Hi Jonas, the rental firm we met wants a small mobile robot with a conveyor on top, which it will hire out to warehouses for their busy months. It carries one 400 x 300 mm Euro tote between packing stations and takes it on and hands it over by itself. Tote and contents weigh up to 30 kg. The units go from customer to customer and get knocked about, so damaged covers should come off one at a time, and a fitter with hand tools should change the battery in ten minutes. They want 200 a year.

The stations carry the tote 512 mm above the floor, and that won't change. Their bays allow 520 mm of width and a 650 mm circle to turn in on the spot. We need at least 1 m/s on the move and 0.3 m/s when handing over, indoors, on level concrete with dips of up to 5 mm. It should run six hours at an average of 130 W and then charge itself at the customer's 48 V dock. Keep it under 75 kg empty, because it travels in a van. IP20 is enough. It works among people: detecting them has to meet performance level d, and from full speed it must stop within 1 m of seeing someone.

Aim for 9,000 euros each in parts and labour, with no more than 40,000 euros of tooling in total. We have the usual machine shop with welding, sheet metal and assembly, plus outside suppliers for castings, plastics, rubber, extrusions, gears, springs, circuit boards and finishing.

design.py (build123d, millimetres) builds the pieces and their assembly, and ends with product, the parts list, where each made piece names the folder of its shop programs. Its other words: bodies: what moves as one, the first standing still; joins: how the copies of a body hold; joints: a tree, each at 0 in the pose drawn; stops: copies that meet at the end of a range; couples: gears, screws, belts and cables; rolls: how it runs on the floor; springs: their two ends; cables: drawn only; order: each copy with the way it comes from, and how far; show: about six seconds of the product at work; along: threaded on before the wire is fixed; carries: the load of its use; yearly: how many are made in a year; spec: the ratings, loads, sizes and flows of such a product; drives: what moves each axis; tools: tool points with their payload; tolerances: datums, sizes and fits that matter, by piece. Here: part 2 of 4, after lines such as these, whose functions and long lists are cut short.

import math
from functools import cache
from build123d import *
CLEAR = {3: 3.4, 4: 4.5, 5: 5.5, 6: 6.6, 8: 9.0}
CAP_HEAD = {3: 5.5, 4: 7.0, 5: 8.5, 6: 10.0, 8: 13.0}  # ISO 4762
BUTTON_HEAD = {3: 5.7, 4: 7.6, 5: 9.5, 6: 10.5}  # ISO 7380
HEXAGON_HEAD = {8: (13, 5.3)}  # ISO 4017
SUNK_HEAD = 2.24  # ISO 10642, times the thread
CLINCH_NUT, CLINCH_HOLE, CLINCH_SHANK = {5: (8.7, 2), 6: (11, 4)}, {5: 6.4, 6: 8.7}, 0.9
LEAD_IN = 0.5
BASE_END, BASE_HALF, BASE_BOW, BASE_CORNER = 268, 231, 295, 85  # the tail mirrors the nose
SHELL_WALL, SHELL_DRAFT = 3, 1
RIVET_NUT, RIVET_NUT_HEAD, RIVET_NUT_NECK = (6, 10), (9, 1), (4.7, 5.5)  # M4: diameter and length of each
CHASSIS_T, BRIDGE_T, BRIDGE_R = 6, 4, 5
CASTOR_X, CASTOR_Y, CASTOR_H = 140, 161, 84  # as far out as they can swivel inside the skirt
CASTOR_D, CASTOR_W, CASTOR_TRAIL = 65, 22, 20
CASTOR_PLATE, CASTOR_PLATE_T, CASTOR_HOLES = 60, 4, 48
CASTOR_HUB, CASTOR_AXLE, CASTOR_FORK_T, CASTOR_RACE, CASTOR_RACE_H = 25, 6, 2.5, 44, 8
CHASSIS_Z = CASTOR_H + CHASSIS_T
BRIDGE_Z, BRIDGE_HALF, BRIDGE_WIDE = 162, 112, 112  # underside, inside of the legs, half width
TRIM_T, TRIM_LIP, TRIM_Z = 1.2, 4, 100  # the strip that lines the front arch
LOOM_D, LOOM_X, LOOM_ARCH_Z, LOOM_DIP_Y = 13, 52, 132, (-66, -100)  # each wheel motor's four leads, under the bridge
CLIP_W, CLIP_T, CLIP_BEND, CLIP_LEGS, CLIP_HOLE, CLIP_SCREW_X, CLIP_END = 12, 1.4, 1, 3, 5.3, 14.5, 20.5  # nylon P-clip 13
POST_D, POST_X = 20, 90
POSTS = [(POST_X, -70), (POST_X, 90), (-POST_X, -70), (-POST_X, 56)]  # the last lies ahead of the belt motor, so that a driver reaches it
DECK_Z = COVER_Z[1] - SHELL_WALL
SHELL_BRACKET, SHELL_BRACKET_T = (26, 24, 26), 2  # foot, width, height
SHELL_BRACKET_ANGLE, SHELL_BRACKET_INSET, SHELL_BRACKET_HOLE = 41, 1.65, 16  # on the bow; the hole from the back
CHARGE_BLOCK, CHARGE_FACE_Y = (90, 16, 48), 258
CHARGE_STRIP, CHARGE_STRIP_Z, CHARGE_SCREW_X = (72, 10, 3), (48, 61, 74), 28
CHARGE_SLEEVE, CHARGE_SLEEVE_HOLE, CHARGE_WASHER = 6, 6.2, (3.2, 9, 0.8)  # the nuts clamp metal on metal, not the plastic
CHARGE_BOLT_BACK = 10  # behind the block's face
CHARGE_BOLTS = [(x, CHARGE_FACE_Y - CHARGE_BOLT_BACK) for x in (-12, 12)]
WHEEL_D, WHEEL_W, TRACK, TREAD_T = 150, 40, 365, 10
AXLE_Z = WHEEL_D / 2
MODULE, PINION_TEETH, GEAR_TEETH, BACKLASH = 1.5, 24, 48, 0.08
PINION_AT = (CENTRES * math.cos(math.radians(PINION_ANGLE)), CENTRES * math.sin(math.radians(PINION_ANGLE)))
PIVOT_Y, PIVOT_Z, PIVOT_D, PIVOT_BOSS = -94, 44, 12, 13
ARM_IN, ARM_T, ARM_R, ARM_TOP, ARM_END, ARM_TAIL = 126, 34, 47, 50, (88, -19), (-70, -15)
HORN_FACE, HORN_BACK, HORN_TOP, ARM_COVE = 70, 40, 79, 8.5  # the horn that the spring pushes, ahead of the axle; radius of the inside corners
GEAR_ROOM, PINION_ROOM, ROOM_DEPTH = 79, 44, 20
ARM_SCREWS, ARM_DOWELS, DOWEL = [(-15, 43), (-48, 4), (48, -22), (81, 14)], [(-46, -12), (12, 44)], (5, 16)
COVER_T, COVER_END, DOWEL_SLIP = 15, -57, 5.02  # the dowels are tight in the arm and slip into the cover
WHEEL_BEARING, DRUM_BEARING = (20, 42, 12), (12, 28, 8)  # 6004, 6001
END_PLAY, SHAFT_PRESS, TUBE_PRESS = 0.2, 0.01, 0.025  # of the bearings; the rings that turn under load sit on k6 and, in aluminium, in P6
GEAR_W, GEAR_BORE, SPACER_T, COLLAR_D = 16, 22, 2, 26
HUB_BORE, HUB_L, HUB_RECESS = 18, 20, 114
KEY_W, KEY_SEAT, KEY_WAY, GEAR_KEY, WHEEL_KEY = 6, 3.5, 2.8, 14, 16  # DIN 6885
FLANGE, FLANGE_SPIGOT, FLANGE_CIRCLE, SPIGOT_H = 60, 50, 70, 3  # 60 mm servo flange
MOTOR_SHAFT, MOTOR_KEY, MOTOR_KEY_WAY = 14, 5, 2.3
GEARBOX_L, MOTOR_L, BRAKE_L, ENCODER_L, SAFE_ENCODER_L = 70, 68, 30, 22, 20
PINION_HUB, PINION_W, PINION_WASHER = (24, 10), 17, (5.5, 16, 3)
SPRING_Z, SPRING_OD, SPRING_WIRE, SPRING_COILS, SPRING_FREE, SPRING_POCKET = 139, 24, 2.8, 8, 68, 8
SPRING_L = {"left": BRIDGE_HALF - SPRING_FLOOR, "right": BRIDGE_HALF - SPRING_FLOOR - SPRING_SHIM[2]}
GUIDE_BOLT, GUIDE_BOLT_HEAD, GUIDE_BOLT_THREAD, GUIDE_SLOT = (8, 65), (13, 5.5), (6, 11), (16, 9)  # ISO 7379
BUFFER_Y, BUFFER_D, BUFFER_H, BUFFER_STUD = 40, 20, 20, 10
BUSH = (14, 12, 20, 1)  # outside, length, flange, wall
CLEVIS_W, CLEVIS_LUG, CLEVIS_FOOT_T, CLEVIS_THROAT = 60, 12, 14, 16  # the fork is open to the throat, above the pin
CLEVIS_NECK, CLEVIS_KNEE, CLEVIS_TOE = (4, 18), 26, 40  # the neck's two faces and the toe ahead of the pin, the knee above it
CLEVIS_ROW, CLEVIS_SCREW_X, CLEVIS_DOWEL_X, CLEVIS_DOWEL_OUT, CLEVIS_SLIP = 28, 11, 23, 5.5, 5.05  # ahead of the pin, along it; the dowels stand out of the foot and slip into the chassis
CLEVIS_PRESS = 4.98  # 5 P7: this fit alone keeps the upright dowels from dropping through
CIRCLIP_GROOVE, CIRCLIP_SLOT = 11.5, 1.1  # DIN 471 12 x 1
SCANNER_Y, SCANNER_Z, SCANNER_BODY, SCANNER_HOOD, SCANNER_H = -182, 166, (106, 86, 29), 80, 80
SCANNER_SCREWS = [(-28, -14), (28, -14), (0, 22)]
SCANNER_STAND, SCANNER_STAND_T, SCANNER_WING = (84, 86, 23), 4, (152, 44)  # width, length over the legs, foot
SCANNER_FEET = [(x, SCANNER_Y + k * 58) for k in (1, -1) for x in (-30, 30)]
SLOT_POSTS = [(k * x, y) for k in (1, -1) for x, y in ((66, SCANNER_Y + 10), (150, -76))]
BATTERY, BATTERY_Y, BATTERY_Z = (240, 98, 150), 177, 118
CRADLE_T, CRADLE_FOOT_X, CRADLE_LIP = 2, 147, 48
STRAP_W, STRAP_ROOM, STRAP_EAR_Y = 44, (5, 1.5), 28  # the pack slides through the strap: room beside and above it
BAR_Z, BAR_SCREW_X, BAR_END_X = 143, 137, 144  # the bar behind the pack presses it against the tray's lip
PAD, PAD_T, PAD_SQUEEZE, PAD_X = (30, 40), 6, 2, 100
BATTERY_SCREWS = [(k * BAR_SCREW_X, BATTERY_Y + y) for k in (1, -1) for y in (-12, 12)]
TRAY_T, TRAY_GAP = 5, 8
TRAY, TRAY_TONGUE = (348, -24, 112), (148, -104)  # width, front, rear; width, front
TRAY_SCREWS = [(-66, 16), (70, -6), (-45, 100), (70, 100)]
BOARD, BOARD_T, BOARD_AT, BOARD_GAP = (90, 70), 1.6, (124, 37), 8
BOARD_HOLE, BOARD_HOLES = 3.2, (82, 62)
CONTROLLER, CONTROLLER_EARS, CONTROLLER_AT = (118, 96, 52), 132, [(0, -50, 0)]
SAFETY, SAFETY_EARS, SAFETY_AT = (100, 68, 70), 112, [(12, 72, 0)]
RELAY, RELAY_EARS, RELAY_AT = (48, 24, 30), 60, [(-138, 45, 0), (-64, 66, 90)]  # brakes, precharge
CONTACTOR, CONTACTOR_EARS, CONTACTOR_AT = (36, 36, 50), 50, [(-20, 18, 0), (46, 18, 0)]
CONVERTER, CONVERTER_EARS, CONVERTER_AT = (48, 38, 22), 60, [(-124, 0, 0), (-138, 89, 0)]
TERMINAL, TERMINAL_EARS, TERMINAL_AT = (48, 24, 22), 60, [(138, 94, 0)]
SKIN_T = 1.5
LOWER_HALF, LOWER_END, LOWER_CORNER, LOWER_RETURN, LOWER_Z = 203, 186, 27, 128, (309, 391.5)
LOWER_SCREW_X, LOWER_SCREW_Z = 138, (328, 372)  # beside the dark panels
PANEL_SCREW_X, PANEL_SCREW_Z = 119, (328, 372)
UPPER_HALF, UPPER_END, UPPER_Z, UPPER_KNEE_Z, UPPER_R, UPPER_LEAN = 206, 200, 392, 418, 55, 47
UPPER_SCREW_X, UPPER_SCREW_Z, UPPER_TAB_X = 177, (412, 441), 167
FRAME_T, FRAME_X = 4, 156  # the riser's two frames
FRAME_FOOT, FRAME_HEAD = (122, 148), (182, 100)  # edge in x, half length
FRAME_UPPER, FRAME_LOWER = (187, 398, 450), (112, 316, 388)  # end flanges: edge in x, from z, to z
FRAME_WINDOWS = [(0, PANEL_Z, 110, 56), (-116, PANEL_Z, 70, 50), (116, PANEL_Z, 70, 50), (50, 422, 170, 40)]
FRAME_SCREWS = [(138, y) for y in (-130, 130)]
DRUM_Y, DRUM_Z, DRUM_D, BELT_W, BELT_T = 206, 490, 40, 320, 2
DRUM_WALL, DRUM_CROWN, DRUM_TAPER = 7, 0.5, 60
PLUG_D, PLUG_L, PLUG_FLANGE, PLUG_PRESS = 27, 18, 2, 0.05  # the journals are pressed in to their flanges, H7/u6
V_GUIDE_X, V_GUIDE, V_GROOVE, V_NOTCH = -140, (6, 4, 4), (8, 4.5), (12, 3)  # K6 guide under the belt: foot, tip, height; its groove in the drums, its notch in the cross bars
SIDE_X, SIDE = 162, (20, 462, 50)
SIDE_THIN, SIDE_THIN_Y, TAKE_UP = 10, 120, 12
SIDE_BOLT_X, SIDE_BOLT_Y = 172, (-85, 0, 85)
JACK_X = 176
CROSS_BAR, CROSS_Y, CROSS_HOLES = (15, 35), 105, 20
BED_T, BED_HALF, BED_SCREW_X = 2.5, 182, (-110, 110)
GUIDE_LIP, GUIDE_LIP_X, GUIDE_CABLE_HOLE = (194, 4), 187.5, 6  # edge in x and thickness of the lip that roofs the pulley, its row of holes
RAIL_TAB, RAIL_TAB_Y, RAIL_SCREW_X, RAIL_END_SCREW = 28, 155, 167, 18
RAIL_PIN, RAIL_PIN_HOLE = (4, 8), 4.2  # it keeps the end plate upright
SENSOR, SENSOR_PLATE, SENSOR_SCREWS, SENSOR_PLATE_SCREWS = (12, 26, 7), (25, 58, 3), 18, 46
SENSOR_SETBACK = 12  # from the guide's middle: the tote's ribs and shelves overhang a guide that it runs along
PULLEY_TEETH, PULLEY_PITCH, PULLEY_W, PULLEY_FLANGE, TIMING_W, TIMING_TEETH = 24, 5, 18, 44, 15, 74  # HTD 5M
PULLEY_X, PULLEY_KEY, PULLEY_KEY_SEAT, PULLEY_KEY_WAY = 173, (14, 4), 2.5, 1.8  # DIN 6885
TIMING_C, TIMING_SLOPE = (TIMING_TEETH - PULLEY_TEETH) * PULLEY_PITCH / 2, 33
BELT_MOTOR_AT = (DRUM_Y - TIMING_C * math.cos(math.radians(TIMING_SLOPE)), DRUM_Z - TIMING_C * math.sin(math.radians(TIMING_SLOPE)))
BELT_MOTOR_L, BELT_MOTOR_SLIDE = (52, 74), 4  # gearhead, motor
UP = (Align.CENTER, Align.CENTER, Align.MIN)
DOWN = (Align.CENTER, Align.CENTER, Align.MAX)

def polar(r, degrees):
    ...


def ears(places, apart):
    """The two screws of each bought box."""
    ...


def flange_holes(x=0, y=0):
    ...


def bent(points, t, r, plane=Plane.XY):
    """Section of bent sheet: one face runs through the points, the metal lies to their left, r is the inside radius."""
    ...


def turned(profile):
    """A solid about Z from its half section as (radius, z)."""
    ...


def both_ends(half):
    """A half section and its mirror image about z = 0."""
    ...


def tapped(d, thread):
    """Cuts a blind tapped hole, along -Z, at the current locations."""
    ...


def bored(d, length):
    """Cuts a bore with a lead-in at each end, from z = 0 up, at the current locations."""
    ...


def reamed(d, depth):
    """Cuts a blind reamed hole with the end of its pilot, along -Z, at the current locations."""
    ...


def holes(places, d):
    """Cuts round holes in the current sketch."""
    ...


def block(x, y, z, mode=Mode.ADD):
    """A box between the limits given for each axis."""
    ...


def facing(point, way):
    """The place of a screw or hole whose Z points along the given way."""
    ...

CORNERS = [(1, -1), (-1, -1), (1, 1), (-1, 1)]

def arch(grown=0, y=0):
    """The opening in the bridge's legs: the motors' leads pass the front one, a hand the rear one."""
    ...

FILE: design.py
@cache
def make_shell_bracket():
    foot, w, h = SHELL_BRACKET
    with BuildPart() as bracket:
        extrude(bent([(-foot, 0), (0, 0), polar(h, 90 + SHELL_DRAFT)], SHELL_BRACKET_T, SHELL_BRACKET_T, Plane.YZ), amount=w / 2, both=True)
        with Locations((0, -SHELL_BRACKET_HOLE)):
            Hole(CLEAR[6] / 2, h)  # wide for M5: the shell is centred before the screws are tightened
    return bracket.part


@cache
def make_scanner_bracket():
    (w, l, foot), t = SCANNER_STAND, SCANNER_STAND_T
    low, y = CHASSIS_Z - SCANNER_Z, l / 2 - t
    with BuildPart() as stand:
        extrude(bent([(-l / 2 - foot, low), (-y, low), (-y, -t), (y, -t), (y, low), (l / 2 + foot, low)], t, t, Plane.YZ), amount=w / 2, both=True)
        with BuildSketch():
            RectangleRounded(*SCANNER_WING, 6)
        extrude(amount=-t)
        with BuildSketch():
            with Locations(*SCANNER_SCREWS, *[(x, y - SCANNER_Y) for x, y in SCANNER_FEET]):
                Circle(CLEAR[5] / 2)
            with Locations(*[(x, y - SCANNER_Y) for x, y in SLOT_POSTS if y < -BRIDGE_HALF]):
                Circle(4 / 2)
        extrude(amount=low, mode=Mode.SUBTRACT)
    return stand.part


CRADLE_X = BATTERY[0] / 2 + 2 * CRADLE_T
BATTERY_TOP = BATTERY_Z + BATTERY[2]


def cradle_holes():
    with Locations(*[(x, y - BATTERY_Y, CHASSIS_Z) for x, y in BATTERY_SCREWS]):
        Hole(CLEAR[5] / 2, 3 * CRADLE_T)


@cache
def make_battery_tray():
    """Open to the rear, with a lip in front."""
    t, x, y, z = CRADLE_T, CRADLE_X - CRADLE_T, BATTERY[1] / 2, BATTERY_Z - CRADLE_T
    with BuildPart() as tray:
        legs = [(-CRADLE_FOOT_X, CHASSIS_Z), (-x, CHASSIS_Z), (-x, z), (x, z), (x, CHASSIS_Z), (CRADLE_FOOT_X, CHASSIS_Z)]
        extrude(bent(legs, t, t, Plane.XZ), amount=y - 16, both=True)
        extrude(bent([(-y - t, z + CRADLE_LIP), (-y - t, z), (y, z)], t, t, Plane.YZ), amount=x - 30, both=True)
        cradle_holes()
    return tray.part


BAR_SCREWS = [facing((k * BAR_SCREW_X, STRAP_EAR_Y, BAR_Z), (0, 1, 0)) for k in (1, -1)]  # between the strap's ears and the bar, from the pack's middle


@cache
def make_battery_strap():
    """A hoop over the pack that stays in the robot, with two ears for the bar."""
    t, x, foot, top = CRADLE_T, BATTERY[0] / 2 + STRAP_ROOM[0], CHASSIS_Z + CRADLE_T, BATTERY_TOP + STRAP_ROOM[1]
    with BuildPart() as strap:
        extrude(bent([(x, 0), (x, STRAP_EAR_Y), (CRADLE_FOOT_X, STRAP_EAR_Y)][::-1], t, t, Plane.XY.offset(BAR_Z)), amount=STRAP_W / 2, both=True)
        extrude(bent([(0, top), (x, top), (x, foot), (CRADLE_FOOT_X, foot)], t, t, Plane.XZ), amount=STRAP_W / 2, both=True)
        mirror(about=Plane.YZ)
        cradle_holes()
        with Locations(*BAR_SCREWS):
            Cylinder(CLINCH_HOLE[5] / 2, 2 * t, mode=Mode.SUBTRACT)
    return strap.part


BAR_Y = BATTERY[1] / 2 + PAD_T - PAD_SQUEEZE


@cache
def make_battery_bar():
    t, x = CRADLE_T, CRADLE_X - CRADLE_T
    with BuildPart() as bar:
        inside = [(-BAR_END_X, STRAP_EAR_Y), (-x, STRAP_EAR_Y), (-x, BAR_Y), (x, BAR_Y), (x, STRAP_EAR_Y), (BAR_END_X, STRAP_EAR_Y)]
        extrude(bent(inside, t, t, Plane.XY.offset(BAR_Z)), amount=STRAP_W / 2, both=True)
        with Locations(*BAR_SCREWS):
            Cylinder(CLEAR[6] / 2, 2 * t, mode=Mode.SUBTRACT)  # wide for M5
    return bar.part


@cache
def make_battery_pad():
    with BuildPart() as pad:
        with BuildSketch():
            RectangleRounded(*PAD, 3)
        extrude(amount=PAD_T)
    return pad.part


BOARD_POSTS = [(BOARD_AT[0] + kx * BOARD_HOLES[0] / 2, BOARD_AT[1] + ky * BOARD_HOLES[1] / 2) for kx, ky in CORNERS]
TRAY_UNIT_SCREWS = (ears(CONTROLLER_AT, CONTROLLER_EARS) + ears(RELAY_AT, RELAY_EARS) + ears(CONTACTOR_AT, CONTACTOR_EARS)
                    + ears(SAFETY_AT, SAFETY_EARS) + ears(CONVERTER_AT, CONVERTER_EARS) + ears(TERMINAL_AT, TERMINAL_EARS))


@cache
def make_electronics_tray():
    (w, front, rear), (tongue, tip) = TRAY, TRAY_TONGUE
    with BuildPart() as tray:
        with BuildSketch() as sheet:
            half = [(tongue / 2, tip), (tongue / 2, front), (w / 2, front), (w / 2, rear)]
            Polygon(*half, *[(-x, y) for x, y in half[::-1]], align=None)
            fillet(sheet.vertices(), 6)
            holes([p for p in POSTS if p[1] > 0], POST_D + 4)
            holes(TRAY_SCREWS, CLEAR[4])
            holes(TRAY_UNIT_SCREWS, 4)
            holes(BOARD_POSTS, 3)
        extrude(amount=-TRAY_T)
    return tray.part


@cache
def make_io_board():
    with BuildPart() as board:
        with BuildSketch():
            Rectangle(*BOARD)
            with GridLocations(*BOARD_HOLES, 2, 2):
                Circle(BOARD_HOLE / 2, mode=Mode.SUBTRACT)
        extrude(amount=BOARD_T)
    return board.part


CHARGE_STRIP_DROP = [CASTOR_H - z for z in CHARGE_STRIP_Z]  # below the block's top
CHARGE_THREAD, CHARGE_GROOVE = 13, CHARGE_STRIP[1] + 0.4


@cache
def make_charging_block():
    """Its face on z = 0, its top edge on y = 0."""
    w, deep, h = CHARGE_BLOCK
    with BuildPart() as insulator:
        block((-w / 2, w / 2), (-h, 0), (-deep, 0))
        with Locations(*[(0, -drop) for drop in CHARGE_STRIP_DROP]):
            Box(w, CHARGE_GROOVE, 2 * CHARGE_STRIP[2], mode=Mode.SUBTRACT)
            with GridLocations(2 * CHARGE_SCREW_X, 0, 2, 1):
                Hole(CHARGE_SLEEVE_HOLE / 2, deep)
        with Locations(*[facing((x, 0, -CHARGE_BOLT_BACK), (0, 1, 0)) for x, _ in CHARGE_BOLTS]):
            tapped(5, CHARGE_THREAD)
    return insulator.part


@cache
def make_charging_strip():
    with BuildPart() as strip:
        with BuildSketch():
            RectangleRounded(*CHARGE_STRIP[:2], 1.5)
        extrude(amount=-CHARGE_STRIP[2])
        with GridLocations(2 * CHARGE_SCREW_X, 0, 2, 1):
            CounterSinkHole(CLEAR[3] / 2, 3 * SUNK_HEAD / 2, counter_sink_angle=90)
    return strip.part


# ---- Drive module

ARM_BORE, ARM_RECESS = 32, (18, 28)  # round the hub's nose; diameter and depth over the pinion's screw
ARM_SINK, GUIDE_THREAD, DOWEL_DEPTH, SPRING_POCKET_D = 14, 13, 9, SPRING_OD + 1
COVER_RELIEF, COVER_BORE, COVER_SINK, SPIGOT_DEPTH = (30, 13), 27, 6, SPIGOT_H + 0.5


AHEAD = {"left": -1, "right": 1}  # the way to the nose along the module's X: the right gear case is the left one turned half round


def pivot_at(side):
    return -AHEAD[side] * PIVOT_Y, PIVOT_Z - AXLE_Z


def spring_at(side):
    """The middle of the spring's mouth in the horn."""
    return AHEAD[side] * HORN_FACE, SPRING_Z - AXLE_Z, ARM_T / 2


def on_belly(place, r=0):
    """The angle at which a line from a circle at that place meets the underside of the gear's housing."""
    way = math.degrees(math.atan2(place[1], place[0])) % 360
    return way - math.copysign(math.degrees(math.acos((ARM_R - r) / math.hypot(*place))), place[0])


def round_corners(outline, corners, r):
    fillet([outline.vertices().sort_by_distance(corner)[0] for corner in corners], r)


def case_outline(tail):
    """The gear case from its tail, round the gear, to the motor's end."""
    with BuildSketch() as outline:
        with BuildLine():
            belly = CenterArc((0, 0), ARM_R, on_belly(tail), on_belly(ARM_END) - on_belly(tail))
            Polyline(belly @ 1, ARM_END, (ARM_END[0], ARM_TOP), (tail[0], ARM_TOP), tail, belly @ 0)
        make_face()
    return outline.sketch


def arm_outline(side):
    """The gear case, with the pivot's boss low at its front and the spring's horn on top."""
    k, (px, py) = AHEAD[side], pivot_at(side)
    front, rear = (ARM_END, ARM_TAIL)[::k]
    under, over = on_belly((px, py), PIVOT_BOSS), py + PIVOT_BOSS
    touch = Vector(px, py) + Vector(polar(PIVOT_BOSS, under))
    with BuildSketch() as outline:
        add(case_outline(ARM_TAIL))
        with Locations((px, py)):
            Circle(PIVOT_BOSS)
        neck = [(px, over), (front[0], over)] if abs(px - front[0]) > PIVOT_BOSS else [(front[0], py)]
        Polygon(*[(0, 0), polar(ARM_R, under), (touch.X, touch.Y), (px, py), *neck, (front[0], 0)][::k], align=None)
        with Locations((k * (HORN_FACE + HORN_BACK) / 2, HORN_TOP)):
            Rectangle(HORN_FACE - HORN_BACK, HORN_TOP, align=(Align.CENTER, Align.MAX))
        stepped = [(k * HORN_FACE, ARM_TOP)] if abs(front[0]) > HORN_FACE else []
        round_corners(outline, [(k * HORN_BACK, ARM_TOP), (front[0], over), *stepped], ARM_COVE)
        round_corners(outline, [rear, (rear[0], ARM_TOP), *[(front[0], y) for _, y in stepped]], 6)
        round_corners(outline, [(k * HORN_FACE, HORN_TOP), (k * HORN_BACK, HORN_TOP)], 4)
    return outline.sketch


def gear_room():
    with BuildSketch() as room:
        Circle(GEAR_ROOM / 2)
        with Locations(PINION_AT):
            Circle(PINION_ROOM / 2)
        fillet([v for v in room.vertices() if 0 < v.X < PINION_AT[0] and abs(v.Y) > 1], 4)
    return room.sketch


@cache
def make_drive_arm(side):
    """Swing arm and gear case in one; its open face is z = 0."""
    with BuildPart() as arm:
        extrude(arm_outline(side), amount=ARM_T)
        extrude(gear_room(), amount=ROOM_DEPTH, mode=Mode.SUBTRACT)
        r, seat = WHEEL_BEARING[1] / 2, ROOM_DEPTH + WHEEL_BEARING[2]
        add(turned([(0, ROOM_DEPTH), (r + LEAD_IN, ROOM_DEPTH), (r, ROOM_DEPTH + LEAD_IN), (r, seat), (ARM_BORE / 2, seat), (ARM_BORE / 2, ARM_T), (0, ARM_T)]), mode=Mode.SUBTRACT)
        with Locations(PINION_AT):
            Cylinder(ARM_RECESS[0] / 2, ARM_RECESS[1], align=UP, mode=Mode.SUBTRACT)
        with Locations(pivot_at(side)):
            bored(BUSH[0], ARM_T)
        with Locations(*[facing((x, y, 0), (0, 0, -1)) for x, y in ARM_DOWELS]):
            reamed(DOWEL[0], DOWEL_DEPTH)
        with Locations(*[(x, y, ARM_T) for x, y in ARM_SCREWS]):
            CounterBoreHole(CLEAR[5] / 2, CAP_HEAD[5] / 2 + 0.5, ARM_SINK)
        with Locations(facing(spring_at(side), (AHEAD[side], 0, 0)) * Pos(0, 0, -SPRING_POCKET)):
            Cylinder(SPRING_POCKET_D / 2, SPRING_POCKET + ARM_COVE, align=UP, mode=Mode.SUBTRACT)
            tapped(GUIDE_BOLT_THREAD[0], GUIDE_THREAD)
    return arm.part


def gear_cover_outline():
    with BuildSketch() as outline:
        add(case_outline((COVER_END, ARM_TAIL[1])))
        fillet(outline.vertices().group_by(Axis.X)[0] + outline.vertices().group_by(Axis.X)[-1], 6)
    return outline.sketch


@cache
def make_gear_cover():
    """Closes the arm on z = 0 and carries the gearbox on its back."""
    with BuildPart() as cover:
        extrude(gear_cover_outline(), amount=-COVER_T)
        r, seat = WHEEL_BEARING[1] / 2, -WHEEL_BEARING[2] - END_PLAY
        relief, floor = COVER_RELIEF[0] / 2, -COVER_RELIEF[1]
        add(turned([(0, 0), (0, floor), (relief, floor), (relief, seat), (r, seat), (r, -LEAD_IN), (r + LEAD_IN, 0)]), mode=Mode.SUBTRACT)
        with Locations(PINION_AT):
            Hole(COVER_BORE / 2, COVER_T)
        with Locations((*PINION_AT, -COVER_T)):
            Cylinder(FLANGE_SPIGOT / 2, SPIGOT_DEPTH, align=UP, mode=Mode.SUBTRACT)
        with Locations(*flange_holes(*PINION_AT)):
            CounterBoreHole(CLEAR[5] / 2, CAP_HEAD[5] / 2 + 0.5, COVER_SINK, COVER_T)
        with Locations(*ARM_DOWELS):
            reamed(DOWEL_SLIP, DOWEL_DEPTH)
        with Locations(*ARM_SCREWS):
            Hole(5 / 2, COVER_T)
    return cover.part


def gear_outline(teeth):
    """Involute teeth of 20 degrees, the first on +X."""
    pitch = MODULE * teeth / 2
    base, root, tip = pitch * math.cos(math.radians(20)), pitch - 1.25 * MODULE, pitch + MODULE
    involute = lambda r: math.degrees(math.tan(math.acos(base / r)) - math.acos(base / r))
    half = lambda r: 90 / teeth - math.degrees(BACKLASH / 2 / pitch) + involute(pitch) - involute(max(r, base))
    radii = [root + (tip - root) * k / 5 for k in range(6)]
    edges = []
    for n in range(teeth):
        a, step = 360 * n / teeth, 360 / teeth
        edges += [Edge.make_spline([Vector(polar(r, a + k * half(r))) for r in radii]) for k in (-1, 1)]
        edges.append(Edge.make_three_point_arc(polar(tip, a - half(tip)), polar(tip, a), polar(tip, a + half(tip))))
        edges.append(Edge.make_three_point_arc(polar(root, a + half(root)), polar(root, a + step / 2), polar(root, a + step - half(root))))
    return Face(Wire(edges))


def keyed_bore(d, key, way, length):
    """Cuts a bore with a keyway toward +X, from z = 0 up."""
    bored(d, length)
    block((0, d / 2 + way), (-key / 2, key / 2), (0, length), Mode.SUBTRACT)


@cache
def make_gear():
    with BuildPart() as gear:
        extrude(gear_outline(GEAR_TEETH), amount=GEAR_W, dir=(0, 0, 1))
        keyed_bore(GEAR_BORE, KEY_W, KEY_WAY, GEAR_W)
    return gear.part


@cache
def make_pinion():
    with BuildPart() as pinion:
        extrude(gear_outline(PINION_TEETH).moved(Pos(0, 0, PINION_HUB[1])), amount=PINION_W, dir=(0, 0, 1))
        Cylinder(PINION_HUB[0] / 2, PINION_HUB[1], align=UP)
        keyed_bore(MOTOR_SHAFT, MOTOR_KEY, MOTOR_KEY_WAY, PINION_HUB[1] + PINION_W)
    return pinion.part


HUB_Z = ROOM_DEPTH + WHEEL_BEARING[2]  # along the axle from the arm's open face, as all below
SHAFT_END, SHAFT_THREAD, SLIP = HUB_Z + HUB_L - 0.5, 17, 0.02
KEY_SEATS = [(GEAR_BORE, SPACER_T + GEAR_W / 2, GEAR_KEY), (HUB_BORE, HUB_Z + HUB_L / 2 - 0.5, WHEEL_KEY)]  # diameter, middle, length
SHAFT_STEPS = [(WHEEL_BEARING[0] + SHAFT_PRESS, -WHEEL_BEARING[2], SPACER_T + 0.2), (GEAR_BORE - SLIP, SPACER_T + 0.2, SPACER_T + GEAR_W),
               (COLLAR_D, SPACER_T + GEAR_W, ROOM_DEPTH), (WHEEL_BEARING[0] + SHAFT_PRESS, ROOM_DEPTH, HUB_Z - 0.5), (HUB_BORE - SLIP, HUB_Z - 0.5, SHAFT_END)]


@cache
def make_wheel_shaft():
    with BuildPart() as shaft:
        add(turned([(0, SHAFT_STEPS[0][1]), *[(d / 2, z) for d, *ends in SHAFT_STEPS for z in ends], (0, SHAFT_END)]))
        rings = shaft.edges().filter_by(GeomType.CIRCLE).sort_by(Axis.Z)
        chamfer([rings[0], rings[-1]], LEAD_IN)
        for d, middle, length in KEY_SEATS:
            with BuildSketch(Plane.YZ.offset(d / 2 - KEY_SEAT)):
                with Locations((0, middle)):
                    SlotOverall(length, KEY_W, rotation=90)
            extrude(amount=KEY_W, mode=Mode.SUBTRACT)
        with Locations((0, 0, SHAFT_END)):
            tapped(8, SHAFT_THREAD)
    return shaft.part


RIM_Z = (TRACK - WHEEL_W) / 2 - ARM_IN - HUB_Z  # from the hub's nose
RIM_R = WHEEL_D / 2 - TREAD_T
HUB_HOLES, HUB_HOLE_D, HUB_HOLE_R = 6, 22, 38


@cache
def make_wheel_hub():
    with BuildPart() as hub:
        out, nose = RIM_Z + WHEEL_W, COLLAR_D / 2
        add(turned([(0, 0), (nose, 0), (nose, RIM_Z), (RIM_R, RIM_Z), (RIM_R, out), (HUB_RECESS / 2, out), (HUB_RECESS / 2, HUB_L), (0, HUB_L)]))
        keyed_bore(HUB_BORE, KEY_W, KEY_WAY, HUB_L)
        with PolarLocations(HUB_HOLE_R, HUB_HOLES):
            Hole(HUB_HOLE_D / 2, out)
    return hub.part


TREAD_EDGE, TREAD_CROWN = 3, 0.5


@cache
def make_wheel_tread():
    with BuildPart() as tread:
        r, half = WHEEL_D / 2, WHEEL_W / 2
        with BuildSketch(Plane.XZ) as section:  # crowned, so that it leaves the mould
            Polygon((RIM_R, -half), (r - TREAD_CROWN, -half), (r, 0), (r - TREAD_CROWN, half), (RIM_R, half), align=None)
            fillet(section.vertices().group_by(Axis.X)[1], TREAD_EDGE)
        revolve(axis=Axis.Z)
    return tread.part


CLEVIS_GAP, CLEVIS_SOLE = ARM_T + 2 * BUSH[3] + 0.4, CHASSIS_Z - PIVOT_Z
CLEVIS_TOP = CLEVIS_SOLE + CLEVIS_FOOT_T


def clevis_outline(cove=0):
    """Seen along the pin: a foot on the deck, and a neck that hangs past the deck's edge to the lugs."""
    back, front = (-y for y in CLEVIS_NECK)
    lean = math.degrees(math.atan2(CLEVIS_KNEE, front) + math.acos(CLEVIS_LUG / math.hypot(front, CLEVIS_KNEE)))
    with BuildSketch() as outline:
        Circle(CLEVIS_LUG)
        Polygon((back, 0), (back, CLEVIS_TOP), (-CLEVIS_TOE, CLEVIS_TOP), (-CLEVIS_TOE, CLEVIS_SOLE), (front, CLEVIS_SOLE), (front, CLEVIS_KNEE), polar(CLEVIS_LUG, lean), align=None)
        round_corners(outline, [(back, CLEVIS_LUG)], ARM_COVE)
        if cove:
            round_corners(outline, [(front, CLEVIS_SOLE)], cove)
    return outline.sketch


@cache
def make_clevis():
    """Its pin lies along X through the origin; the arm comes from +Y."""
    with BuildPart() as clevis:
        extrude(Plane.YZ * clevis_outline(), amount=CLEVIS_W / 2, both=True)
        block((-CLEVIS_GAP / 2, CLEVIS_GAP / 2), (-CLEVIS_TOE, CLEVIS_TOE), (-CLEVIS_TOE, CLEVIS_THROAT), Mode.SUBTRACT)
        with Locations(facing((-CLEVIS_W / 2, 0, 0), (1, 0, 0))):
            bored(PIVOT_D, CLEVIS_W)
        with Locations((0, -CLEVIS_ROW, CLEVIS_SOLE)):
            with GridLocations(2 * CLEVIS_SCREW_X, 0, 2, 1):
                Cylinder(CLEAR[6] / 2, CLEVIS_FOOT_T, align=UP, mode=Mode.SUBTRACT)
            with GridLocations(2 * CLEVIS_DOWEL_X, 0, 2, 1):
                Cylinder(CLEVIS_PRESS / 2, CLEVIS_FOOT_T, align=UP, mode=Mode.SUBTRACT)
    return clevis.part


PIN_D, PIN_L, PIN_GROOVE = PIVOT_D - 0.03, CLEVIS_W + 7, CLEVIS_W / 2 + 0.2


@cache
def make_pivot_pin():
    with BuildPart() as pin:
        Cylinder(PIN_D / 2, PIN_L)
        chamfer(pin.edges().filter_by(GeomType.CIRCLE), LEAD_IN)
        with Locations(*[(0, 0, k * (PIN_GROOVE + CIRCLIP_SLOT / 2)) for k in (1, -1)]):
            Cylinder(PIN_D / 2, CIRCLIP_SLOT, mode=Mode.SUBTRACT)
            Cylinder(CIRCLIP_GROOVE / 2, CIRCLIP_SLOT)
    return pin.part


@cache
def make_spring(side):
    """The same coil on both sides, at its two fitted lengths."""
    with BuildPart() as spring:
        Cylinder(SPRING_OD / 2, SPRING_L[side], align=UP)
        Hole(SPRING_OD / 2 - SPRING_WIRE, SPRING_L[side])
    return spring.part


# ---- Frame of the riser and the conveyor

SIDE_Z = DRUM_Z - SIDE[2] / 2
MOTOR_BORE = 24

@cache
def make_riser_frame():
    t, x = FRAME_T, FRAME_X
    bend, upper, lower = 2 * t, UPPER_END - 2 * SKIN_T, LOWER_END - SKIN_T
    with BuildPart() as frame:
        with BuildSketch(Plane.YZ.offset(x)):
            half = [(lower - bend, DECK_Z + bend), (lower - bend, UPPER_Z + 2), (upper - bend, UPPER_Z + 2), (upper - bend, SIDE_Z - bend)]
            Polygon(*half, *[(-y, z) for y, z in half[::-1]], align=None)
        extrude(amount=t)
        extrude(bent([(FRAME_FOOT[0], DECK_Z), (x + t, DECK_Z), (x + t, UPPER_Z)], t, t, Plane.XZ), amount=FRAME_FOOT[1], both=True)
        extrude(bent([(FRAME_HEAD[0], SIDE_Z), (x, SIDE_Z), (x, UPPER_Z)], t, t, Plane.XZ), amount=FRAME_HEAD[1], both=True)
        edge, z0, z1 = FRAME_UPPER
        extrude(bent([(edge, upper), (x, upper), (x, -upper), (edge, -upper)], t, t, Plane.XY.offset(z0)), amount=z1 - z0)
        edge, z0, z1 = FRAME_LOWER
        extrude(bent([(edge, -lower), (x + t, -lower), (x + t, lower), (edge, lower)], t, t, Plane.XY.offset(z0)), amount=z1 - z0)
        with BuildSketch(Plane.YZ.offset(x)):
            for y, z, w, h in FRAME_WINDOWS:
                with Locations((y, z)):
                    RectangleRounded(w, h, 10)
            seat = (-BELT_MOTOR_AT[0], BELT_MOTOR_AT[1])  # the right frame is the left one turned half round
            for d, places in ((MOTOR_BORE, [seat]), (CLEAR[5], flange_holes(*seat))):
                with Locations(*places):
                    SlotOverall(d + BELT_MOTOR_SLIDE, d)
        extrude(amount=t, mode=Mode.SUBTRACT)
        with BuildSketch(Plane.XZ):
            with Locations(*[(UPPER_SCREW_X, z) for z in UPPER_SCREW_Z], *[(LOWER_SCREW_X, z) for z in LOWER_SCREW_Z], *[(PANEL_SCREW_X, z) for z in PANEL_SCREW_Z]):
                Circle(4 / 2)
        extrude(amount=upper, both=True, mode=Mode.SUBTRACT)
        with Locations(*[(x, y, DECK_Z) for x, y in FRAME_SCREWS]):
            Hole(CLEAR[6] / 2, t)
        with Locations(*[(SIDE_BOLT_X, y, SIDE_Z) for y in SIDE_BOLT_Y]):
            Hole(CLINCH_HOLE[6] / 2, t)
    return frame.part


SIDE_BORE, SIDE_SINK, SIDE_THREAD, AXLE_D, AXLE_FLATS = 22, 7, 9, DRUM_BEARING[0], 10
SIDE_SLOT = (AXLE_D + 3 + TAKE_UP, AXLE_FLATS + 0.2, -DRUM_Y)  # length, width, middle


@cache
def make_side_member():
    """Along X from the nose to the tail, its inner face on z = 0; turned over it serves on the other side."""
    (t, l, h), r = SIDE, DRUM_BEARING[1] / 2
    with BuildPart() as side:
        Box(l, h, t, align=UP)
        block((SIDE_THIN_Y, l), (-h, h), (SIDE_THIN, t), Mode.SUBTRACT)  # room for the pulley and its belt
        with Locations((DRUM_Y, 0)):
            seat = DRUM_BEARING[2] + END_PLAY
            add(turned([(0, 0), (r + LEAD_IN, 0), (r, LEAD_IN), (r, seat), (SIDE_BORE / 2, seat), (SIDE_BORE / 2, t), (0, t)]), mode=Mode.SUBTRACT)
        with BuildSketch():
            with Locations((SIDE_SLOT[2], 0)):
                SlotOverall(*SIDE_SLOT[:2])
        extrude(amount=t, mode=Mode.SUBTRACT)
        with Locations((0, 0, t)):
            with GridLocations(2 * CROSS_Y, CROSS_HOLES, 2, 2):
                CounterBoreHole(CLEAR[6] / 2, CAP_HEAD[6] / 2 + 0.5, SIDE_SINK)
        with Locations(*[facing((y, 0, SIDE_BOLT_X - SIDE_X), (0, 1, 0)) for y in SIDE_BOLT_Y]):
            Hole(CLEAR[6] / 2, h)
        with Locations(facing((-l / 2, 0, JACK_X - SIDE_X), (-1, 0, 0))):
            Cylinder(CLEAR[6] / 2, l / 2 - DRUM_Y, align=DOWN, mode=Mode.SUBTRACT)
        with Locations(*[facing((l / 2, k * RAIL_END_SCREW, RAIL_SCREW_X - SIDE_X), (1, 0, 0)) for k in (1, -1)]):
            tapped(4, SIDE_THREAD)
        with Locations(*[facing((-l / 2, k * RAIL_END_SCREW, RAIL_SCREW_X - SIDE_X), (-1, 0, 0)) for k in (1, -1)]):
            Hole(RAIL_PIN_HOLE / 2, RAIL_PIN[1])
    return side.part


BED_Z = DRUM_Z + DRUM_D / 2
CROSS_TOP, CROSS_THREAD, BED_THREAD = BED_Z - BED_T - DRUM_Z, 14, 10
CROSS_NOTCHES = [(kx * V_GUIDE_X, kz * (CROSS_TOP + V_NOTCH[0] / 2 - V_NOTCH[1])) for kx, kz in CORNERS]  # at both ends, so that it fits either way round
BED_X = (V_GUIDE_X + V_GROOVE[0] / 2 + 1, SIDE_X - 0.5)  # the belt's guide runs beside the bed


@cache
def make_cross_bar():
    with BuildPart() as bar:
        block((-SIDE_X, SIDE_X), (-CROSS_BAR[0] / 2, CROSS_BAR[0] / 2), (CROSS_TOP - CROSS_BAR[1], CROSS_TOP))
        with Locations(*[facing((kx * SIDE_X, 0, kz * CROSS_HOLES / 2), (kx, 0, 0)) for kx, kz in CORNERS]):
            tapped(6, CROSS_THREAD)
        with Locations(*[(x, 0, CROSS_TOP) for x in BED_SCREW_X]):
            tapped(3, BED_THREAD)
        with BuildSketch(Plane.XZ):
            with Locations(*CROSS_NOTCHES):
                Circle(V_NOTCH[0] / 2)
        extrude(amount=CROSS_BAR[0], both=True, mode=Mode.SUBTRACT)
    return bar.part


BED_SCREWS = [(x, k * CROSS_Y) for x in BED_SCREW_X for k in (1, -1)]


@cache
def make_slider_bed():
    with BuildPart() as bed:
        with BuildSketch():
            with Locations((sum(BED_X) / 2, 0)):
                RectangleRounded(BED_X[1] - BED_X[0], 2 * BED_HALF, 2)
        extrude(amount=-BED_T)
        with Locations(*BED_SCREWS):
            CounterSinkHole(CLEAR[3] / 2, 3 * SUNK_HEAD / 2, counter_sink_angle=90)
    return bed.part


DRUM_BORE, DRUM_END, PLUG_SEAT = DRUM_D - 2 * DRUM_WALL, BELT_W / 2 - PLUG_FLANGE, PLUG_L + 1


def guide_groove(z):
    """Cuts the groove for the belt's guide round a drum."""
    (w, deep), r = V_GROOVE, DRUM_D / 2
    add(turned([(r - deep, z - w / 2), (r + 1, z - w / 2), (r + 1, z + w / 2), (r - deep, z + w / 2)]), mode=Mode.SUBTRACT)


@cache
def make_drum_tube():
    """Its Z points to the robot's right."""
    end, r, seat = DRUM_END, DRUM_D / 2, PLUG_D / 2
    with BuildPart() as tube:
        add(turned(both_ends([(DRUM_BORE / 2, end - PLUG_SEAT), (seat, end - PLUG_SEAT), (seat, end - LEAD_IN), (seat + LEAD_IN, end), (r - DRUM_CROWN / 2, end), (r, end - DRUM_TAPER)])))
        guide_groove(-V_GUIDE_X)
    return tube.part


JOURNAL_END, JOURNAL_SHOULDER, JOURNAL_KEY_Z = PULLEY_X + PULLEY_W - BELT_W / 2, (16, SIDE_X - BELT_W / 2), PULLEY_X + PULLEY_W / 2 - BELT_W / 2
PLUG_R, PLUG_END, JOURNAL_R = (PLUG_D + PLUG_PRESS) / 2, -PLUG_FLANGE - PLUG_L, (AXLE_D + SHAFT_PRESS) / 2
JOURNAL_SECTION = [(0, PLUG_END), (PLUG_R - LEAD_IN, PLUG_END), (PLUG_R, PLUG_END + 2 * LEAD_IN), (PLUG_R, -PLUG_FLANGE),
                   ((DRUM_D - DRUM_CROWN) / 2, -PLUG_FLANGE), ((DRUM_D - DRUM_CROWN) / 2, 0),
                   (JOURNAL_SHOULDER[0] / 2, 0), (JOURNAL_SHOULDER[0] / 2, JOURNAL_SHOULDER[1]), (JOURNAL_R, JOURNAL_SHOULDER[1]),
                   (JOURNAL_R, JOURNAL_END - LEAD_IN), (JOURNAL_R - LEAD_IN, JOURNAL_END), (0, JOURNAL_END)]


def pulley_key(z):
    """The outline of a pulley's key on the floor of its seat, toward +X."""
    with BuildSketch(Plane.YZ.offset(AXLE_D / 2 - PULLEY_KEY_SEAT)) as key:
        with Locations((0, z)):
            SlotOverall(*PULLEY_KEY, rotation=90)
    return key.sketch


@cache
def make_drum_journal():
    with BuildPart() as journal:
        add(turned(JOURNAL_SECTION))
        extrude(pulley_key(JOURNAL_KEY_Z), amount=PULLEY_KEY[1], mode=Mode.SUBTRACT)
    return journal.part


IDLER_SEAT = DRUM_BEARING[1] - TUBE_PRESS


@cache
def make_idler_tube():
    end, seat = BELT_W / 2, IDLER_SEAT / 2
    with BuildPart() as tube:
        add(turned(both_ends([(DRUM_BORE / 2, end - DRUM_BEARING[2]), (seat, end - DRUM_BEARING[2]), (seat, end - LEAD_IN), (seat + LEAD_IN, end), (DRUM_D / 2, end)])))
        guide_groove(V_GUIDE_X)
    return tube.part


AXLE_BAR, AXLE_SHOULDER, AXLE_END = 15, BELT_W / 2 - DRUM_BEARING[2] - END_PLAY, SIDE_X + SIDE[0]
AXLE_R, AXLE_FLAT_Z = (AXLE_D - SLIP) / 2, SIDE_X - 0.3
AXLE_SECTION = both_ends([(AXLE_BAR / 2, AXLE_SHOULDER), (AXLE_R, AXLE_SHOULDER), (AXLE_R, AXLE_END - LEAD_IN), (AXLE_R - LEAD_IN, AXLE_END), (0, AXLE_END)])


@cache
def make_idler_axle():
    """Its flats slide in the side members' slots: they keep its threads in line with the jack screws, and their shoulders locate it."""
    with BuildPart() as axle:
        add(turned(AXLE_SECTION))
        for ky, kz in CORNERS:
            block((-AXLE_D, AXLE_D), (ky * AXLE_FLATS / 2, ky * AXLE_D), (kz * AXLE_FLAT_Z, kz * AXLE_END), Mode.SUBTRACT)
        with Locations(*[facing((0, 0, k * JACK_X), (1, 0, 0)) for k in (1, -1)]):
            Hole(6 / 2, AXLE_D)
    return axle.part


@cache
def make_sensor_plate():
    back = SENSOR_SETBACK + SENSOR[0] / 2
    with BuildPart() as plate:
        with BuildSketch():
            with Locations((back - SENSOR_PLATE[0] / 2, 0)):
                RectangleRounded(*SENSOR_PLATE[:2], 3)
            with Locations((back, 0)):  # notch for the sensor's lead
                SlotCenterToCenter(2 * (SIDE_BOLT_X + back - GUIDE_LIP_X), GUIDE_CABLE_HOLE, mode=Mode.SUBTRACT)
            holes([(0, k * SENSOR_PLATE_SCREWS / 2) for k in (1, -1)], CLEAR[4])
            holes([(SENSOR_SETBACK, k * SENSOR_SCREWS / 2) for k in (1, -1)], 3)
        extrude(amount=SENSOR_PLATE[2])
    return plate.part


# ---- Bought parts, modelled simply

@cache
def make_screw(standard, d, length):
    """ISO 4762 cap, ISO 7380 button, ISO 10642 countersunk or ISO 4026 set screw; the shank points to -Z."""
    r, tip = d / 2, min(0.12 * d, 0.6)
    if standard == "ISO4762":
        k = CAP_HEAD[d] / 2
        head, key = [(r, 0), (k, 0), (k, 0.9 * d), (k - 0.1 * d, d), (0, d)], 0.8 * d
    elif standard == "ISO7380":
        k = BUTTON_HEAD[d] / 2
        head, key = [(r, 0), (k, 0), (k, 0.08 * d), (0.85 * k, 0.27 * d), (0.45 * k, 0.55 * d), (0, 0.55 * d)], 0.62 * d
    elif standard == "ISO10642":
        k = SUNK_HEAD * r
        head, key = [(r, r - k), (k, 0), (0, 0)], 0.62 * d
    else:
        head, key = [(r, 0), (0, 0)], 0.5 * d
    with BuildPart() as screw:
        add(turned([(0, -length), (r - tip, -length), (r, tip - length), *head]))
        with BuildSketch(Plane.XY.offset(head[-1][1])):
            RegularPolygon(key / 2, 6, major_radius=False)
        extrude(amount=-0.55 * key, mode=Mode.SUBTRACT)
    return screw.part


@cache
def make_ring(bore, outside, length):
    """A washer, shim, sleeve or bearing ring."""
    with BuildPart() as ring:
        Cylinder(outside / 2, length, align=UP)
        Hole(bore / 2, length)
    return ring.part


def make_bearing(sizes, inner):
    bore, outside, width = sizes
    race = bore + 0.32 * (outside - bore)
    return make_ring(bore, race, width) if inner else make_ring(race + 0.6, outside, width)


@cache
def make_hexagon(d, flats, length, stud=0):
    """A nut, or with a stud a male-female standoff."""
    with BuildPart() as part:
        with BuildSketch():
            RegularPolygon(flats / 2, 6, major_radius=False)
        extrude(amount=length)
        with Locations((0, 0, length)):
            Hole(d / 2, min(2 * d, length - 1) if stud else length)
        if stud:
            Cylinder(d / 2, stud, align=DOWN)
    return part.part


@cache
def make_hexagon_screw(d, length):
    """ISO 4017; the shank points to -Z."""
    (flats, h), r = HEXAGON_HEAD[d], d / 2
    with BuildPart() as screw:
        with BuildSketch():
            RegularPolygon(flats / 2, 6, major_radius=False)
        extrude(amount=h)
        add(turned([(0, -length), (r - 0.6, -length), (r, 0.6 - length), (r, 0), (0, 0)]))
    return screw.part


@cache
def make_clinch_nut(d):
    (body, h), shank, sunk = CLINCH_NUT[d], CLINCH_HOLE[d], CLINCH_SHANK
    return turned([(d / 2, -sunk), (shank / 2, -sunk), (shank / 2, 0), (body / 2, 0), (body / 2, h), (d / 2, h)])


@cache
def make_rivet_nut():
    """As it is before it is set; the shell's face is z = 0."""
    (body, length), (head, h), (neck, deep) = RIVET_NUT, RIVET_NUT_HEAD, RIVET_NUT_NECK
    return turned([(4 / 2, -length), (body / 2, -length), (body / 2, 0), (head / 2, 0), (head / 2, h), (neck / 2, h), (neck / 2, -deep), (4 / 2, -deep)])


@cache
def make_rail_pin():
    """A self-clinching stud; its head lies flush in the sheet, on z = 0."""
    with BuildPart() as pin:
        Cylinder(RAIL_PIN[0] / 2, RAIL_PIN[1], align=UP)
        chamfer(pin.edges().sort_by(Axis.Z)[-1], LEAD_IN)
    return pin.part


@cache
def make_loom_clip():
    """A P-clip standing on z = 0, the loom along Y."""
    r, bend, axis, leg = (LOOM_D + CLIP_T) / 2, CLIP_BEND + CLIP_T / 2, LOOM_D / 2 + CLIP_T, CLIP_LEGS - CLIP_T / 2
    fall = math.degrees(math.asin((axis - leg - bend) / (r + bend)))
    knee = polar(r + bend, fall)[0]
    with BuildPart() as clip:
        with BuildLine(Plane.XZ) as band:
            Line((CLIP_END, CLIP_T / 2), (0, CLIP_T / 2))
            CenterArc((0, axis), r, -90, -270 - fall)
            CenterArc((knee, leg + bend), bend, 180 - fall, 90 + fall)
            Line((knee, leg), (CLIP_END, leg))
        with BuildSketch(Plane((CLIP_END, 0, CLIP_T / 2), (0, 1, 0), (-1, 0, 0))):
            Rectangle(CLIP_W, CLIP_T)
        sweep(path=band.line)
        with Locations((CLIP_SCREW_X, 0, CLIP_LEGS)):
            Hole(CLIP_HOLE / 2, CLIP_LEGS)
    return clip.part


@cache
def make_arch_trim():
    """A U-section strip on the front arch's edge."""
    y = -BRIDGE_HALF - BRIDGE_T / 2
    with BuildPart() as trim:
        for grown, half, mode in ((TRIM_LIP, BRIDGE_T / 2 + TRIM_T, Mode.ADD), (TRIM_LIP, BRIDGE_T / 2, Mode.SUBTRACT), (0, BRIDGE_T / 2, Mode.ADD), (-TRIM_T, BRIDGE_T, Mode.SUBTRACT)):
            extrude(arch(grown, y), amount=half, both=True, mode=mode)
        block((-BASE_HALF, BASE_HALF), (-BASE_END, 0), (TRIM_Z, BRIDGE_Z), Mode.INTERSECT)
    return trim.part


@cache
def make_dowel():
    with BuildPart() as pin:
        Cylinder(DOWEL[0] / 2, DOWEL[1], align=UP)
        chamfer(pin.edges().filter_by(GeomType.CIRCLE), LEAD_IN)
    return pin.part


@cache
def make_key(length, w=KEY_W):
    with BuildPart() as key:
        with BuildSketch():
            SlotOverall(length, w)
        extrude(amount=w)
        chamfer(key.faces().sort_by(Axis.Z)[0].edges() + key.faces().sort_by(Axis.Z)[-1].edges(), 0.3)
    return key.part


@cache
def make_circlip():
    """DIN 471, 12 x 1, as it sits in its groove."""
    r = CIRCLIP_GROOVE / 2
    with BuildPart() as ring:
        with BuildSketch():
            with Locations((0, 0.4)):
                Circle(r + 1.4)
            with Locations((0, -r)):
                Rectangle(10, 5)
            Circle(r + 3.3, mode=Mode.INTERSECT)
            Circle(r, mode=Mode.SUBTRACT)
            Rectangle(3.3, 2 * r, align=(Align.CENTER, Align.MAX), mode=Mode.SUBTRACT)
            holes([(-3.3, -6.6), (3.3, -6.6)], 1.7)
        extrude(amount=1)
    return ring.part


@cache
def make_bush():
    outside, length, flange, wall = BUSH
    return turned([(PIVOT_D / 2, wall - length), (outside / 2, wall - length), (outside / 2, 0), (flange / 2, 0), (flange / 2, wall), (PIVOT_D / 2, wall)])


@cache
def make_guide_bolt():
    """ISO 7379 shoulder screw."""
    (d, length), (head, h), (m, reach) = GUIDE_BOLT, GUIDE_BOLT_HEAD, GUIDE_BOLT_THREAD
    with BuildPart() as bolt:
        add(turned([(0, -reach), (m / 2, -reach), (m / 2, 0), (d / 2, 0), (d / 2, length), (head / 2, length), (head / 2, length + h), (0, length + h)]))
        with BuildSketch(Plane.XY.offset(length + h)):
            RegularPolygon(4 / 2, 6, major_radius=False)
        extrude(amount=-3, mode=Mode.SUBTRACT)
    return bolt.part


@cache
def make_buffer():
    with BuildPart() as buffer:
        Cylinder(BUFFER_D / 2, BUFFER_H, align=UP)
        fillet(buffer.edges().sort_by(Axis.Z)[-1], 3)
        Cylinder(6 / 2, BUFFER_STUD, align=DOWN)
    return buffer.part


@cache
def make_grommet(hole, t, wall=2.5):
    bore, flange = hole / 2 - wall, hole / 2 + 1.5
    return turned([(bore, 2), (flange, 2), (flange, 0), (hole / 2, 0), (hole / 2, -t), (flange, -t), (flange, -t - 2), (bore, -t - 2)])


CASTOR_CROWN = -CASTOR_PLATE_T - CASTOR_RACE_H
CASTOR_AXLE_AT = (0, CASTOR_TRAIL, CASTOR_D / 2 - CASTOR_H)


@cache
def make_castor_plate():
    with BuildPart() as plate:
        with BuildSketch():
            RectangleRounded(CASTOR_PLATE, CASTOR_PLATE, 5)
            with GridLocations(CASTOR_HOLES, CASTOR_HOLES, 2, 2):
                Circle(CLEAR[6] / 2, mode=Mode.SUBTRACT)
        extrude(amount=-CASTOR_PLATE_T)
        race, under = CASTOR_CROWN + CASTOR_RACE_H / 2 + 0.1, CASTOR_CROWN - CASTOR_FORK_T - 0.2  # upper ball race and king pin
        add(turned([(0, -1), (0, under - 2), (4, under - 2), (6, under), (4, under), (4, race), (CASTOR_RACE / 2 - 2, race), (CASTOR_RACE / 2 - 5, -1)]))
    return plate.part


@cache
def make_castor_fork():
    x, low = CASTOR_HUB / 2 + CASTOR_FORK_T, CASTOR_AXLE_AT[2]
    with BuildPart() as fork:
        extrude(bent([(x, -CASTOR_H), (x, CASTOR_CROWN), (-x, CASTOR_CROWN), (-x, -CASTOR_H)], CASTOR_FORK_T, CASTOR_FORK_T, Plane.XZ), amount=CASTOR_D, both=True)
        with BuildSketch(Plane.YZ) as cheek:
            Polygon((-CASTOR_RACE / 2, 0), (-CASTOR_RACE / 2, CASTOR_CROWN - 8), (CASTOR_TRAIL - 4, low - 9), (CASTOR_TRAIL + 11, low - 9), (CASTOR_RACE / 2, 0), align=None)
            fillet(cheek.vertices().group_by(Axis.Y)[0], 7)
        extrude(amount=x, both=True, mode=Mode.INTERSECT)
        with Locations((0, 0, CASTOR_CROWN)):
            Cone(CASTOR_RACE / 2, CASTOR_RACE / 2 - 2, CASTOR_RACE_H / 2, align=UP)
            Cylinder(4.1, 2 * CASTOR_RACE_H, mode=Mode.SUBTRACT)
        with Locations(facing(CASTOR_AXLE_AT, (1, 0, 0))):  # riveted axle
            Cylinder(CASTOR_AXLE / 2, 2 * x)
            with Locations((0, 0, x + 1), (0, 0, -x - 1)):
                Cylinder(CASTOR_AXLE * 0.9, 2)
    return fork.part


@cache
def make_castor_wheel():
    with BuildPart() as wheel:
        Cylinder(CASTOR_D / 2, CASTOR_W)
        fillet(wheel.edges().filter_by(GeomType.CIRCLE), 4)
        with Locations((0, 0, CASTOR_W / 2), (0, 0, -CASTOR_W / 2)):
            Cylinder(0.36 * CASTOR_D, 8, mode=Mode.SUBTRACT)
        Cylinder(9, CASTOR_HUB - 0.4)
        Hole(CASTOR_AXLE / 2 + 0.1, CASTOR_HUB)
    return wheel.part


def square_body(z0, z1, relief=0):
    """A length of a 60 mm motor's body; with relief its corners are fluted for the screws."""
    with BuildSketch(Plane.XY.offset(z0)) as section:
        RectangleRounded(FLANGE, FLANGE, 3)
        if relief:
            holes([(1.08 * x, 1.08 * y) for x, y in flange_holes()], relief)
    extrude(section.sketch, amount=z1 - z0)


FLANGE_THREAD, CARRIER_Z, SHAFT_SHOULDER, OUTPUT_THREAD = 12, (-26, -14), 6, 12
OUTPUT_END = SHAFT_SHOULDER + PINION_HUB[1] + PINION_W - 1
INPUT_BORE, MOTOR_SHAFT_L, MOTOR_FLANGE_T = 28, 26, 7


@cache
def make_gearbox():
    """Planetary gearbox; its output face is z = 0."""
    with BuildPart() as case:
        square_body(-FLANGE_THREAD - 2, 0)
        square_body(-GEARBOX_L, 24 - GEARBOX_L)
        Cylinder(FLANGE / 2 - 1, GEARBOX_L, align=DOWN)
        Cylinder(FLANGE_SPIGOT / 2 - 0.01, SPIGOT_H, align=UP)
        (low, high), back = CARRIER_Z, -GEARBOX_L
        add(turned([(0, SPIGOT_H), (0, back), (FLANGE_SPIGOT / 2, back), (FLANGE_SPIGOT / 2, back + 4), (INPUT_BORE / 2, back + 4), (INPUT_BORE / 2, back + 32),
                    (5.05, back + 32), (5.05, low - 0.1), (22, low - 0.1), (22, high + 0.1), (8.55, high + 0.1), (8.55, SPIGOT_H)]), mode=Mode.SUBTRACT)
        with Locations(Pos(0, 0, 0), Pos(0, 0, back) * Rot(180, 0, 0)):
            with Locations(*flange_holes()):
                Cylinder(5 / 2, FLANGE_THREAD, align=DOWN, mode=Mode.SUBTRACT)
    return case.part


@cache
def make_gearbox_output():
    with BuildPart() as shaft:
        (low, high), r = CARRIER_Z, MOTOR_SHAFT / 2 - 0.01
        add(turned([(0, low), (21, low), (21, high), (8.5, high), (8.5, SHAFT_SHOULDER), (r, SHAFT_SHOULDER), (r, OUTPUT_END), (0, OUTPUT_END)]))
        with BuildSketch(Plane.YZ):  # its key
            with Locations((0, OUTPUT_END - 13)):
                SlotOverall(20, MOTOR_KEY, rotation=90)
        extrude(amount=MOTOR_SHAFT / 2 + 2)
        with Locations((0, 0, OUTPUT_END)):
            Hole(5 / 2, OUTPUT_THREAD)
    return shaft.part


@cache
def make_gearbox_input():
    """The keyed hub with the sun gear's stub."""
    back, r, top = -GEARBOX_L, INPUT_BORE / 2 - 1, CARRIER_Z[0] - 0.2
    bore, floor = MOTOR_SHAFT / 2 + 0.01, back + MOTOR_SHAFT_L + 0.2
    with BuildPart() as hub:
        add(turned([(bore, back + 6), (r, back + 6), (r, back + 31.9), (5, back + 31.9), (5, top), (0, top), (0, floor), (bore, floor)]))
        block((0, MOTOR_SHAFT / 2 + MOTOR_KEY_WAY), (-MOTOR_KEY / 2, MOTOR_KEY / 2), (back, floor), Mode.SUBTRACT)
    return hub.part


MOTOR_PLUG_Z = (-MOTOR_L - 12, -MOTOR_L - BRAKE_L - 9, -MOTOR_L - BRAKE_L - ENCODER_L - 7)
ROTOR_D, ROTOR_Z = 30, (-MOTOR_L + 12, -14)


@cache
def make_wheel_motor():
    """Servo motor with brake, encoder and a second, safety encoder; its flange is z = 0."""
    back = -MOTOR_L - BRAKE_L
    with BuildPart() as motor:
        square_body(-MOTOR_FLANGE_T, 0)
        square_body(-MOTOR_L, -MOTOR_FLANGE_T, 16)
        Cylinder(FLANGE / 2 - 2, -back + ENCODER_L + SAFE_ENCODER_L, align=DOWN)
        square_body(back, -MOTOR_L - 1, 16)
        Cylinder(FLANGE_SPIGOT / 2 - 0.01, SPIGOT_H, align=UP)
        for z, w in zip(MOTOR_PLUG_Z, (16, 12, 12)):  # sockets for power with brake, and for each encoder
            block((-10, 10), (FLANGE / 2 - 5, FLANGE / 2 + 12), (z - w / 2, z + w / 2))
        (low, high), r, gap = ROTOR_Z, MOTOR_SHAFT / 2 + 0.05, ROTOR_D / 2 + 0.5
        add(turned([(0, SPIGOT_H), (0, back - 1), (r, back - 1), (r, low - 0.1), (gap, low - 0.1), (gap, high + 0.1), (r, high + 0.1), (r, SPIGOT_H)]), mode=Mode.SUBTRACT)
        with Locations(*flange_holes()):
            Hole(CLEAR[5] / 2, MOTOR_FLANGE_T)
    return motor.part


@cache
def make_wheel_rotor():
    (low, high), r, back = ROTOR_Z, MOTOR_SHAFT / 2, -MOTOR_L - BRAKE_L
    with BuildPart() as rotor:
        add(turned([(0, back), (r, back), (r, low), (ROTOR_D / 2, low), (ROTOR_D / 2, high), (r, high), (r, MOTOR_SHAFT_L), (0, MOTOR_SHAFT_L)]))
        with BuildSketch(Plane.YZ):  # its key
            with Locations((0, MOTOR_SHAFT_L - 10)):
                SlotOverall(16, MOTOR_KEY, rotation=90)
        extrude(amount=r + 2)
    return rotor.part


@cache
def make_belt_motor():
    """Brushless motor with its gearhead; the gearhead's face is z = 0."""
    head, motor = BELT_MOTOR_L
    with BuildPart() as case:
        square_body(-head, 0)
        square_body(-head - motor, -head, 16)
        Cylinder(MOTOR_BORE / 2 - 0.2, FRAME_T, align=UP)
        block((-10, 10), (-FLANGE / 2 - 10, 5 - FLANGE / 2), (8 - head - motor, 24 - head - motor))  # socket
        r = AXLE_D / 2 + 0.05
        add(turned([(0, FRAME_T), (0, -30.1), (15.5, -30.1), (15.5, -19.9), (r, -19.9), (r, FRAME_T)]), mode=Mode.SUBTRACT)
        with Locations(*flange_holes()):
            Cylinder(5 / 2, FLANGE_THREAD, align=DOWN, mode=Mode.SUBTRACT)
    return case.part


@cache
def make_belt_motor_shaft():
    r, end = AXLE_D / 2, PULLEY_X + PULLEY_W - FRAME_X
    with BuildPart() as shaft:
        add(turned([(0, -30), (15, -30), (15, -20), (r, -20), (r, end), (0, end)]))
        extrude(pulley_key(end - PULLEY_W / 2), amount=PULLEY_KEY[1])  # its key
    return shaft.part


PULLEY_R = PULLEY_TEETH * PULLEY_PITCH / (2 * math.pi)
TOOTH = [(-1.8, 0.57), (-1.44, 1.54), (-1.07, 2.18), (-0.58, 2.51), (0.58, 2.51), (1.07, 2.18), (1.44, 1.54), (1.8, 0.57)]  # HTD 5M: along and under the pitch line
BELT_BACK, SET_SCREW_L = 1.17, 8


@cache
def make_pulley(flanged):
    """Keyed pulley without a hub; its set screw lies on +X, in a land, and bears on the key."""
    with BuildPart() as pulley:
        with BuildSketch():
            Polygon(*[polar(PULLEY_R - under - 0.02, math.degrees(((k + 0.5) * PULLEY_PITCH + 1.03 * along) / PULLEY_R)) for k in range(PULLEY_TEETH) for along, under in TOOTH], align=None)
        extrude(amount=PULLEY_W)
        if flanged:
            with Locations((0, 0, 0.5), (0, 0, PULLEY_W - 0.5)):
                Cylinder(PULLEY_FLANGE / 2, 1)
        keyed_bore(AXLE_D + 0.03, PULLEY_KEY[1], PULLEY_KEY_WAY, PULLEY_W)
        with Locations(facing((PULLEY_FLANGE / 2, 0, PULLEY_W / 2), (1, 0, 0))):
            Cylinder(4 / 2, PULLEY_FLANGE / 2, align=DOWN, mode=Mode.SUBTRACT)
    return pulley.part


@cache
def make_timing_belt():
    """Round two equal pulleys, at the origin and at x = TIMING_C."""
    arc = math.pi * PULLEY_R

    def along_loop(s, under):
        lap, s = divmod(s, TIMING_C + arc)
        x, y = (s - TIMING_C, PULLEY_R - under) if s < TIMING_C else polar(PULLEY_R - under, 90 - math.degrees((s - TIMING_C) / PULLEY_R))
        return (-x, -y) if lap else (x + TIMING_C, y)

    with BuildPart() as belt:
        with BuildSketch():
            with Locations((TIMING_C / 2, 0)):
                SlotCenterToCenter(TIMING_C, 2 * (PULLEY_R + BELT_BACK))
            Polygon(*[along_loop((k + 0.5) * PULLEY_PITCH + along, under) for k in range(TIMING_TEETH) for along, under in TOOTH][::-1], align=None, mode=Mode.SUBTRACT)
        extrude(amount=TIMING_W / 2, both=True)
    return belt.part
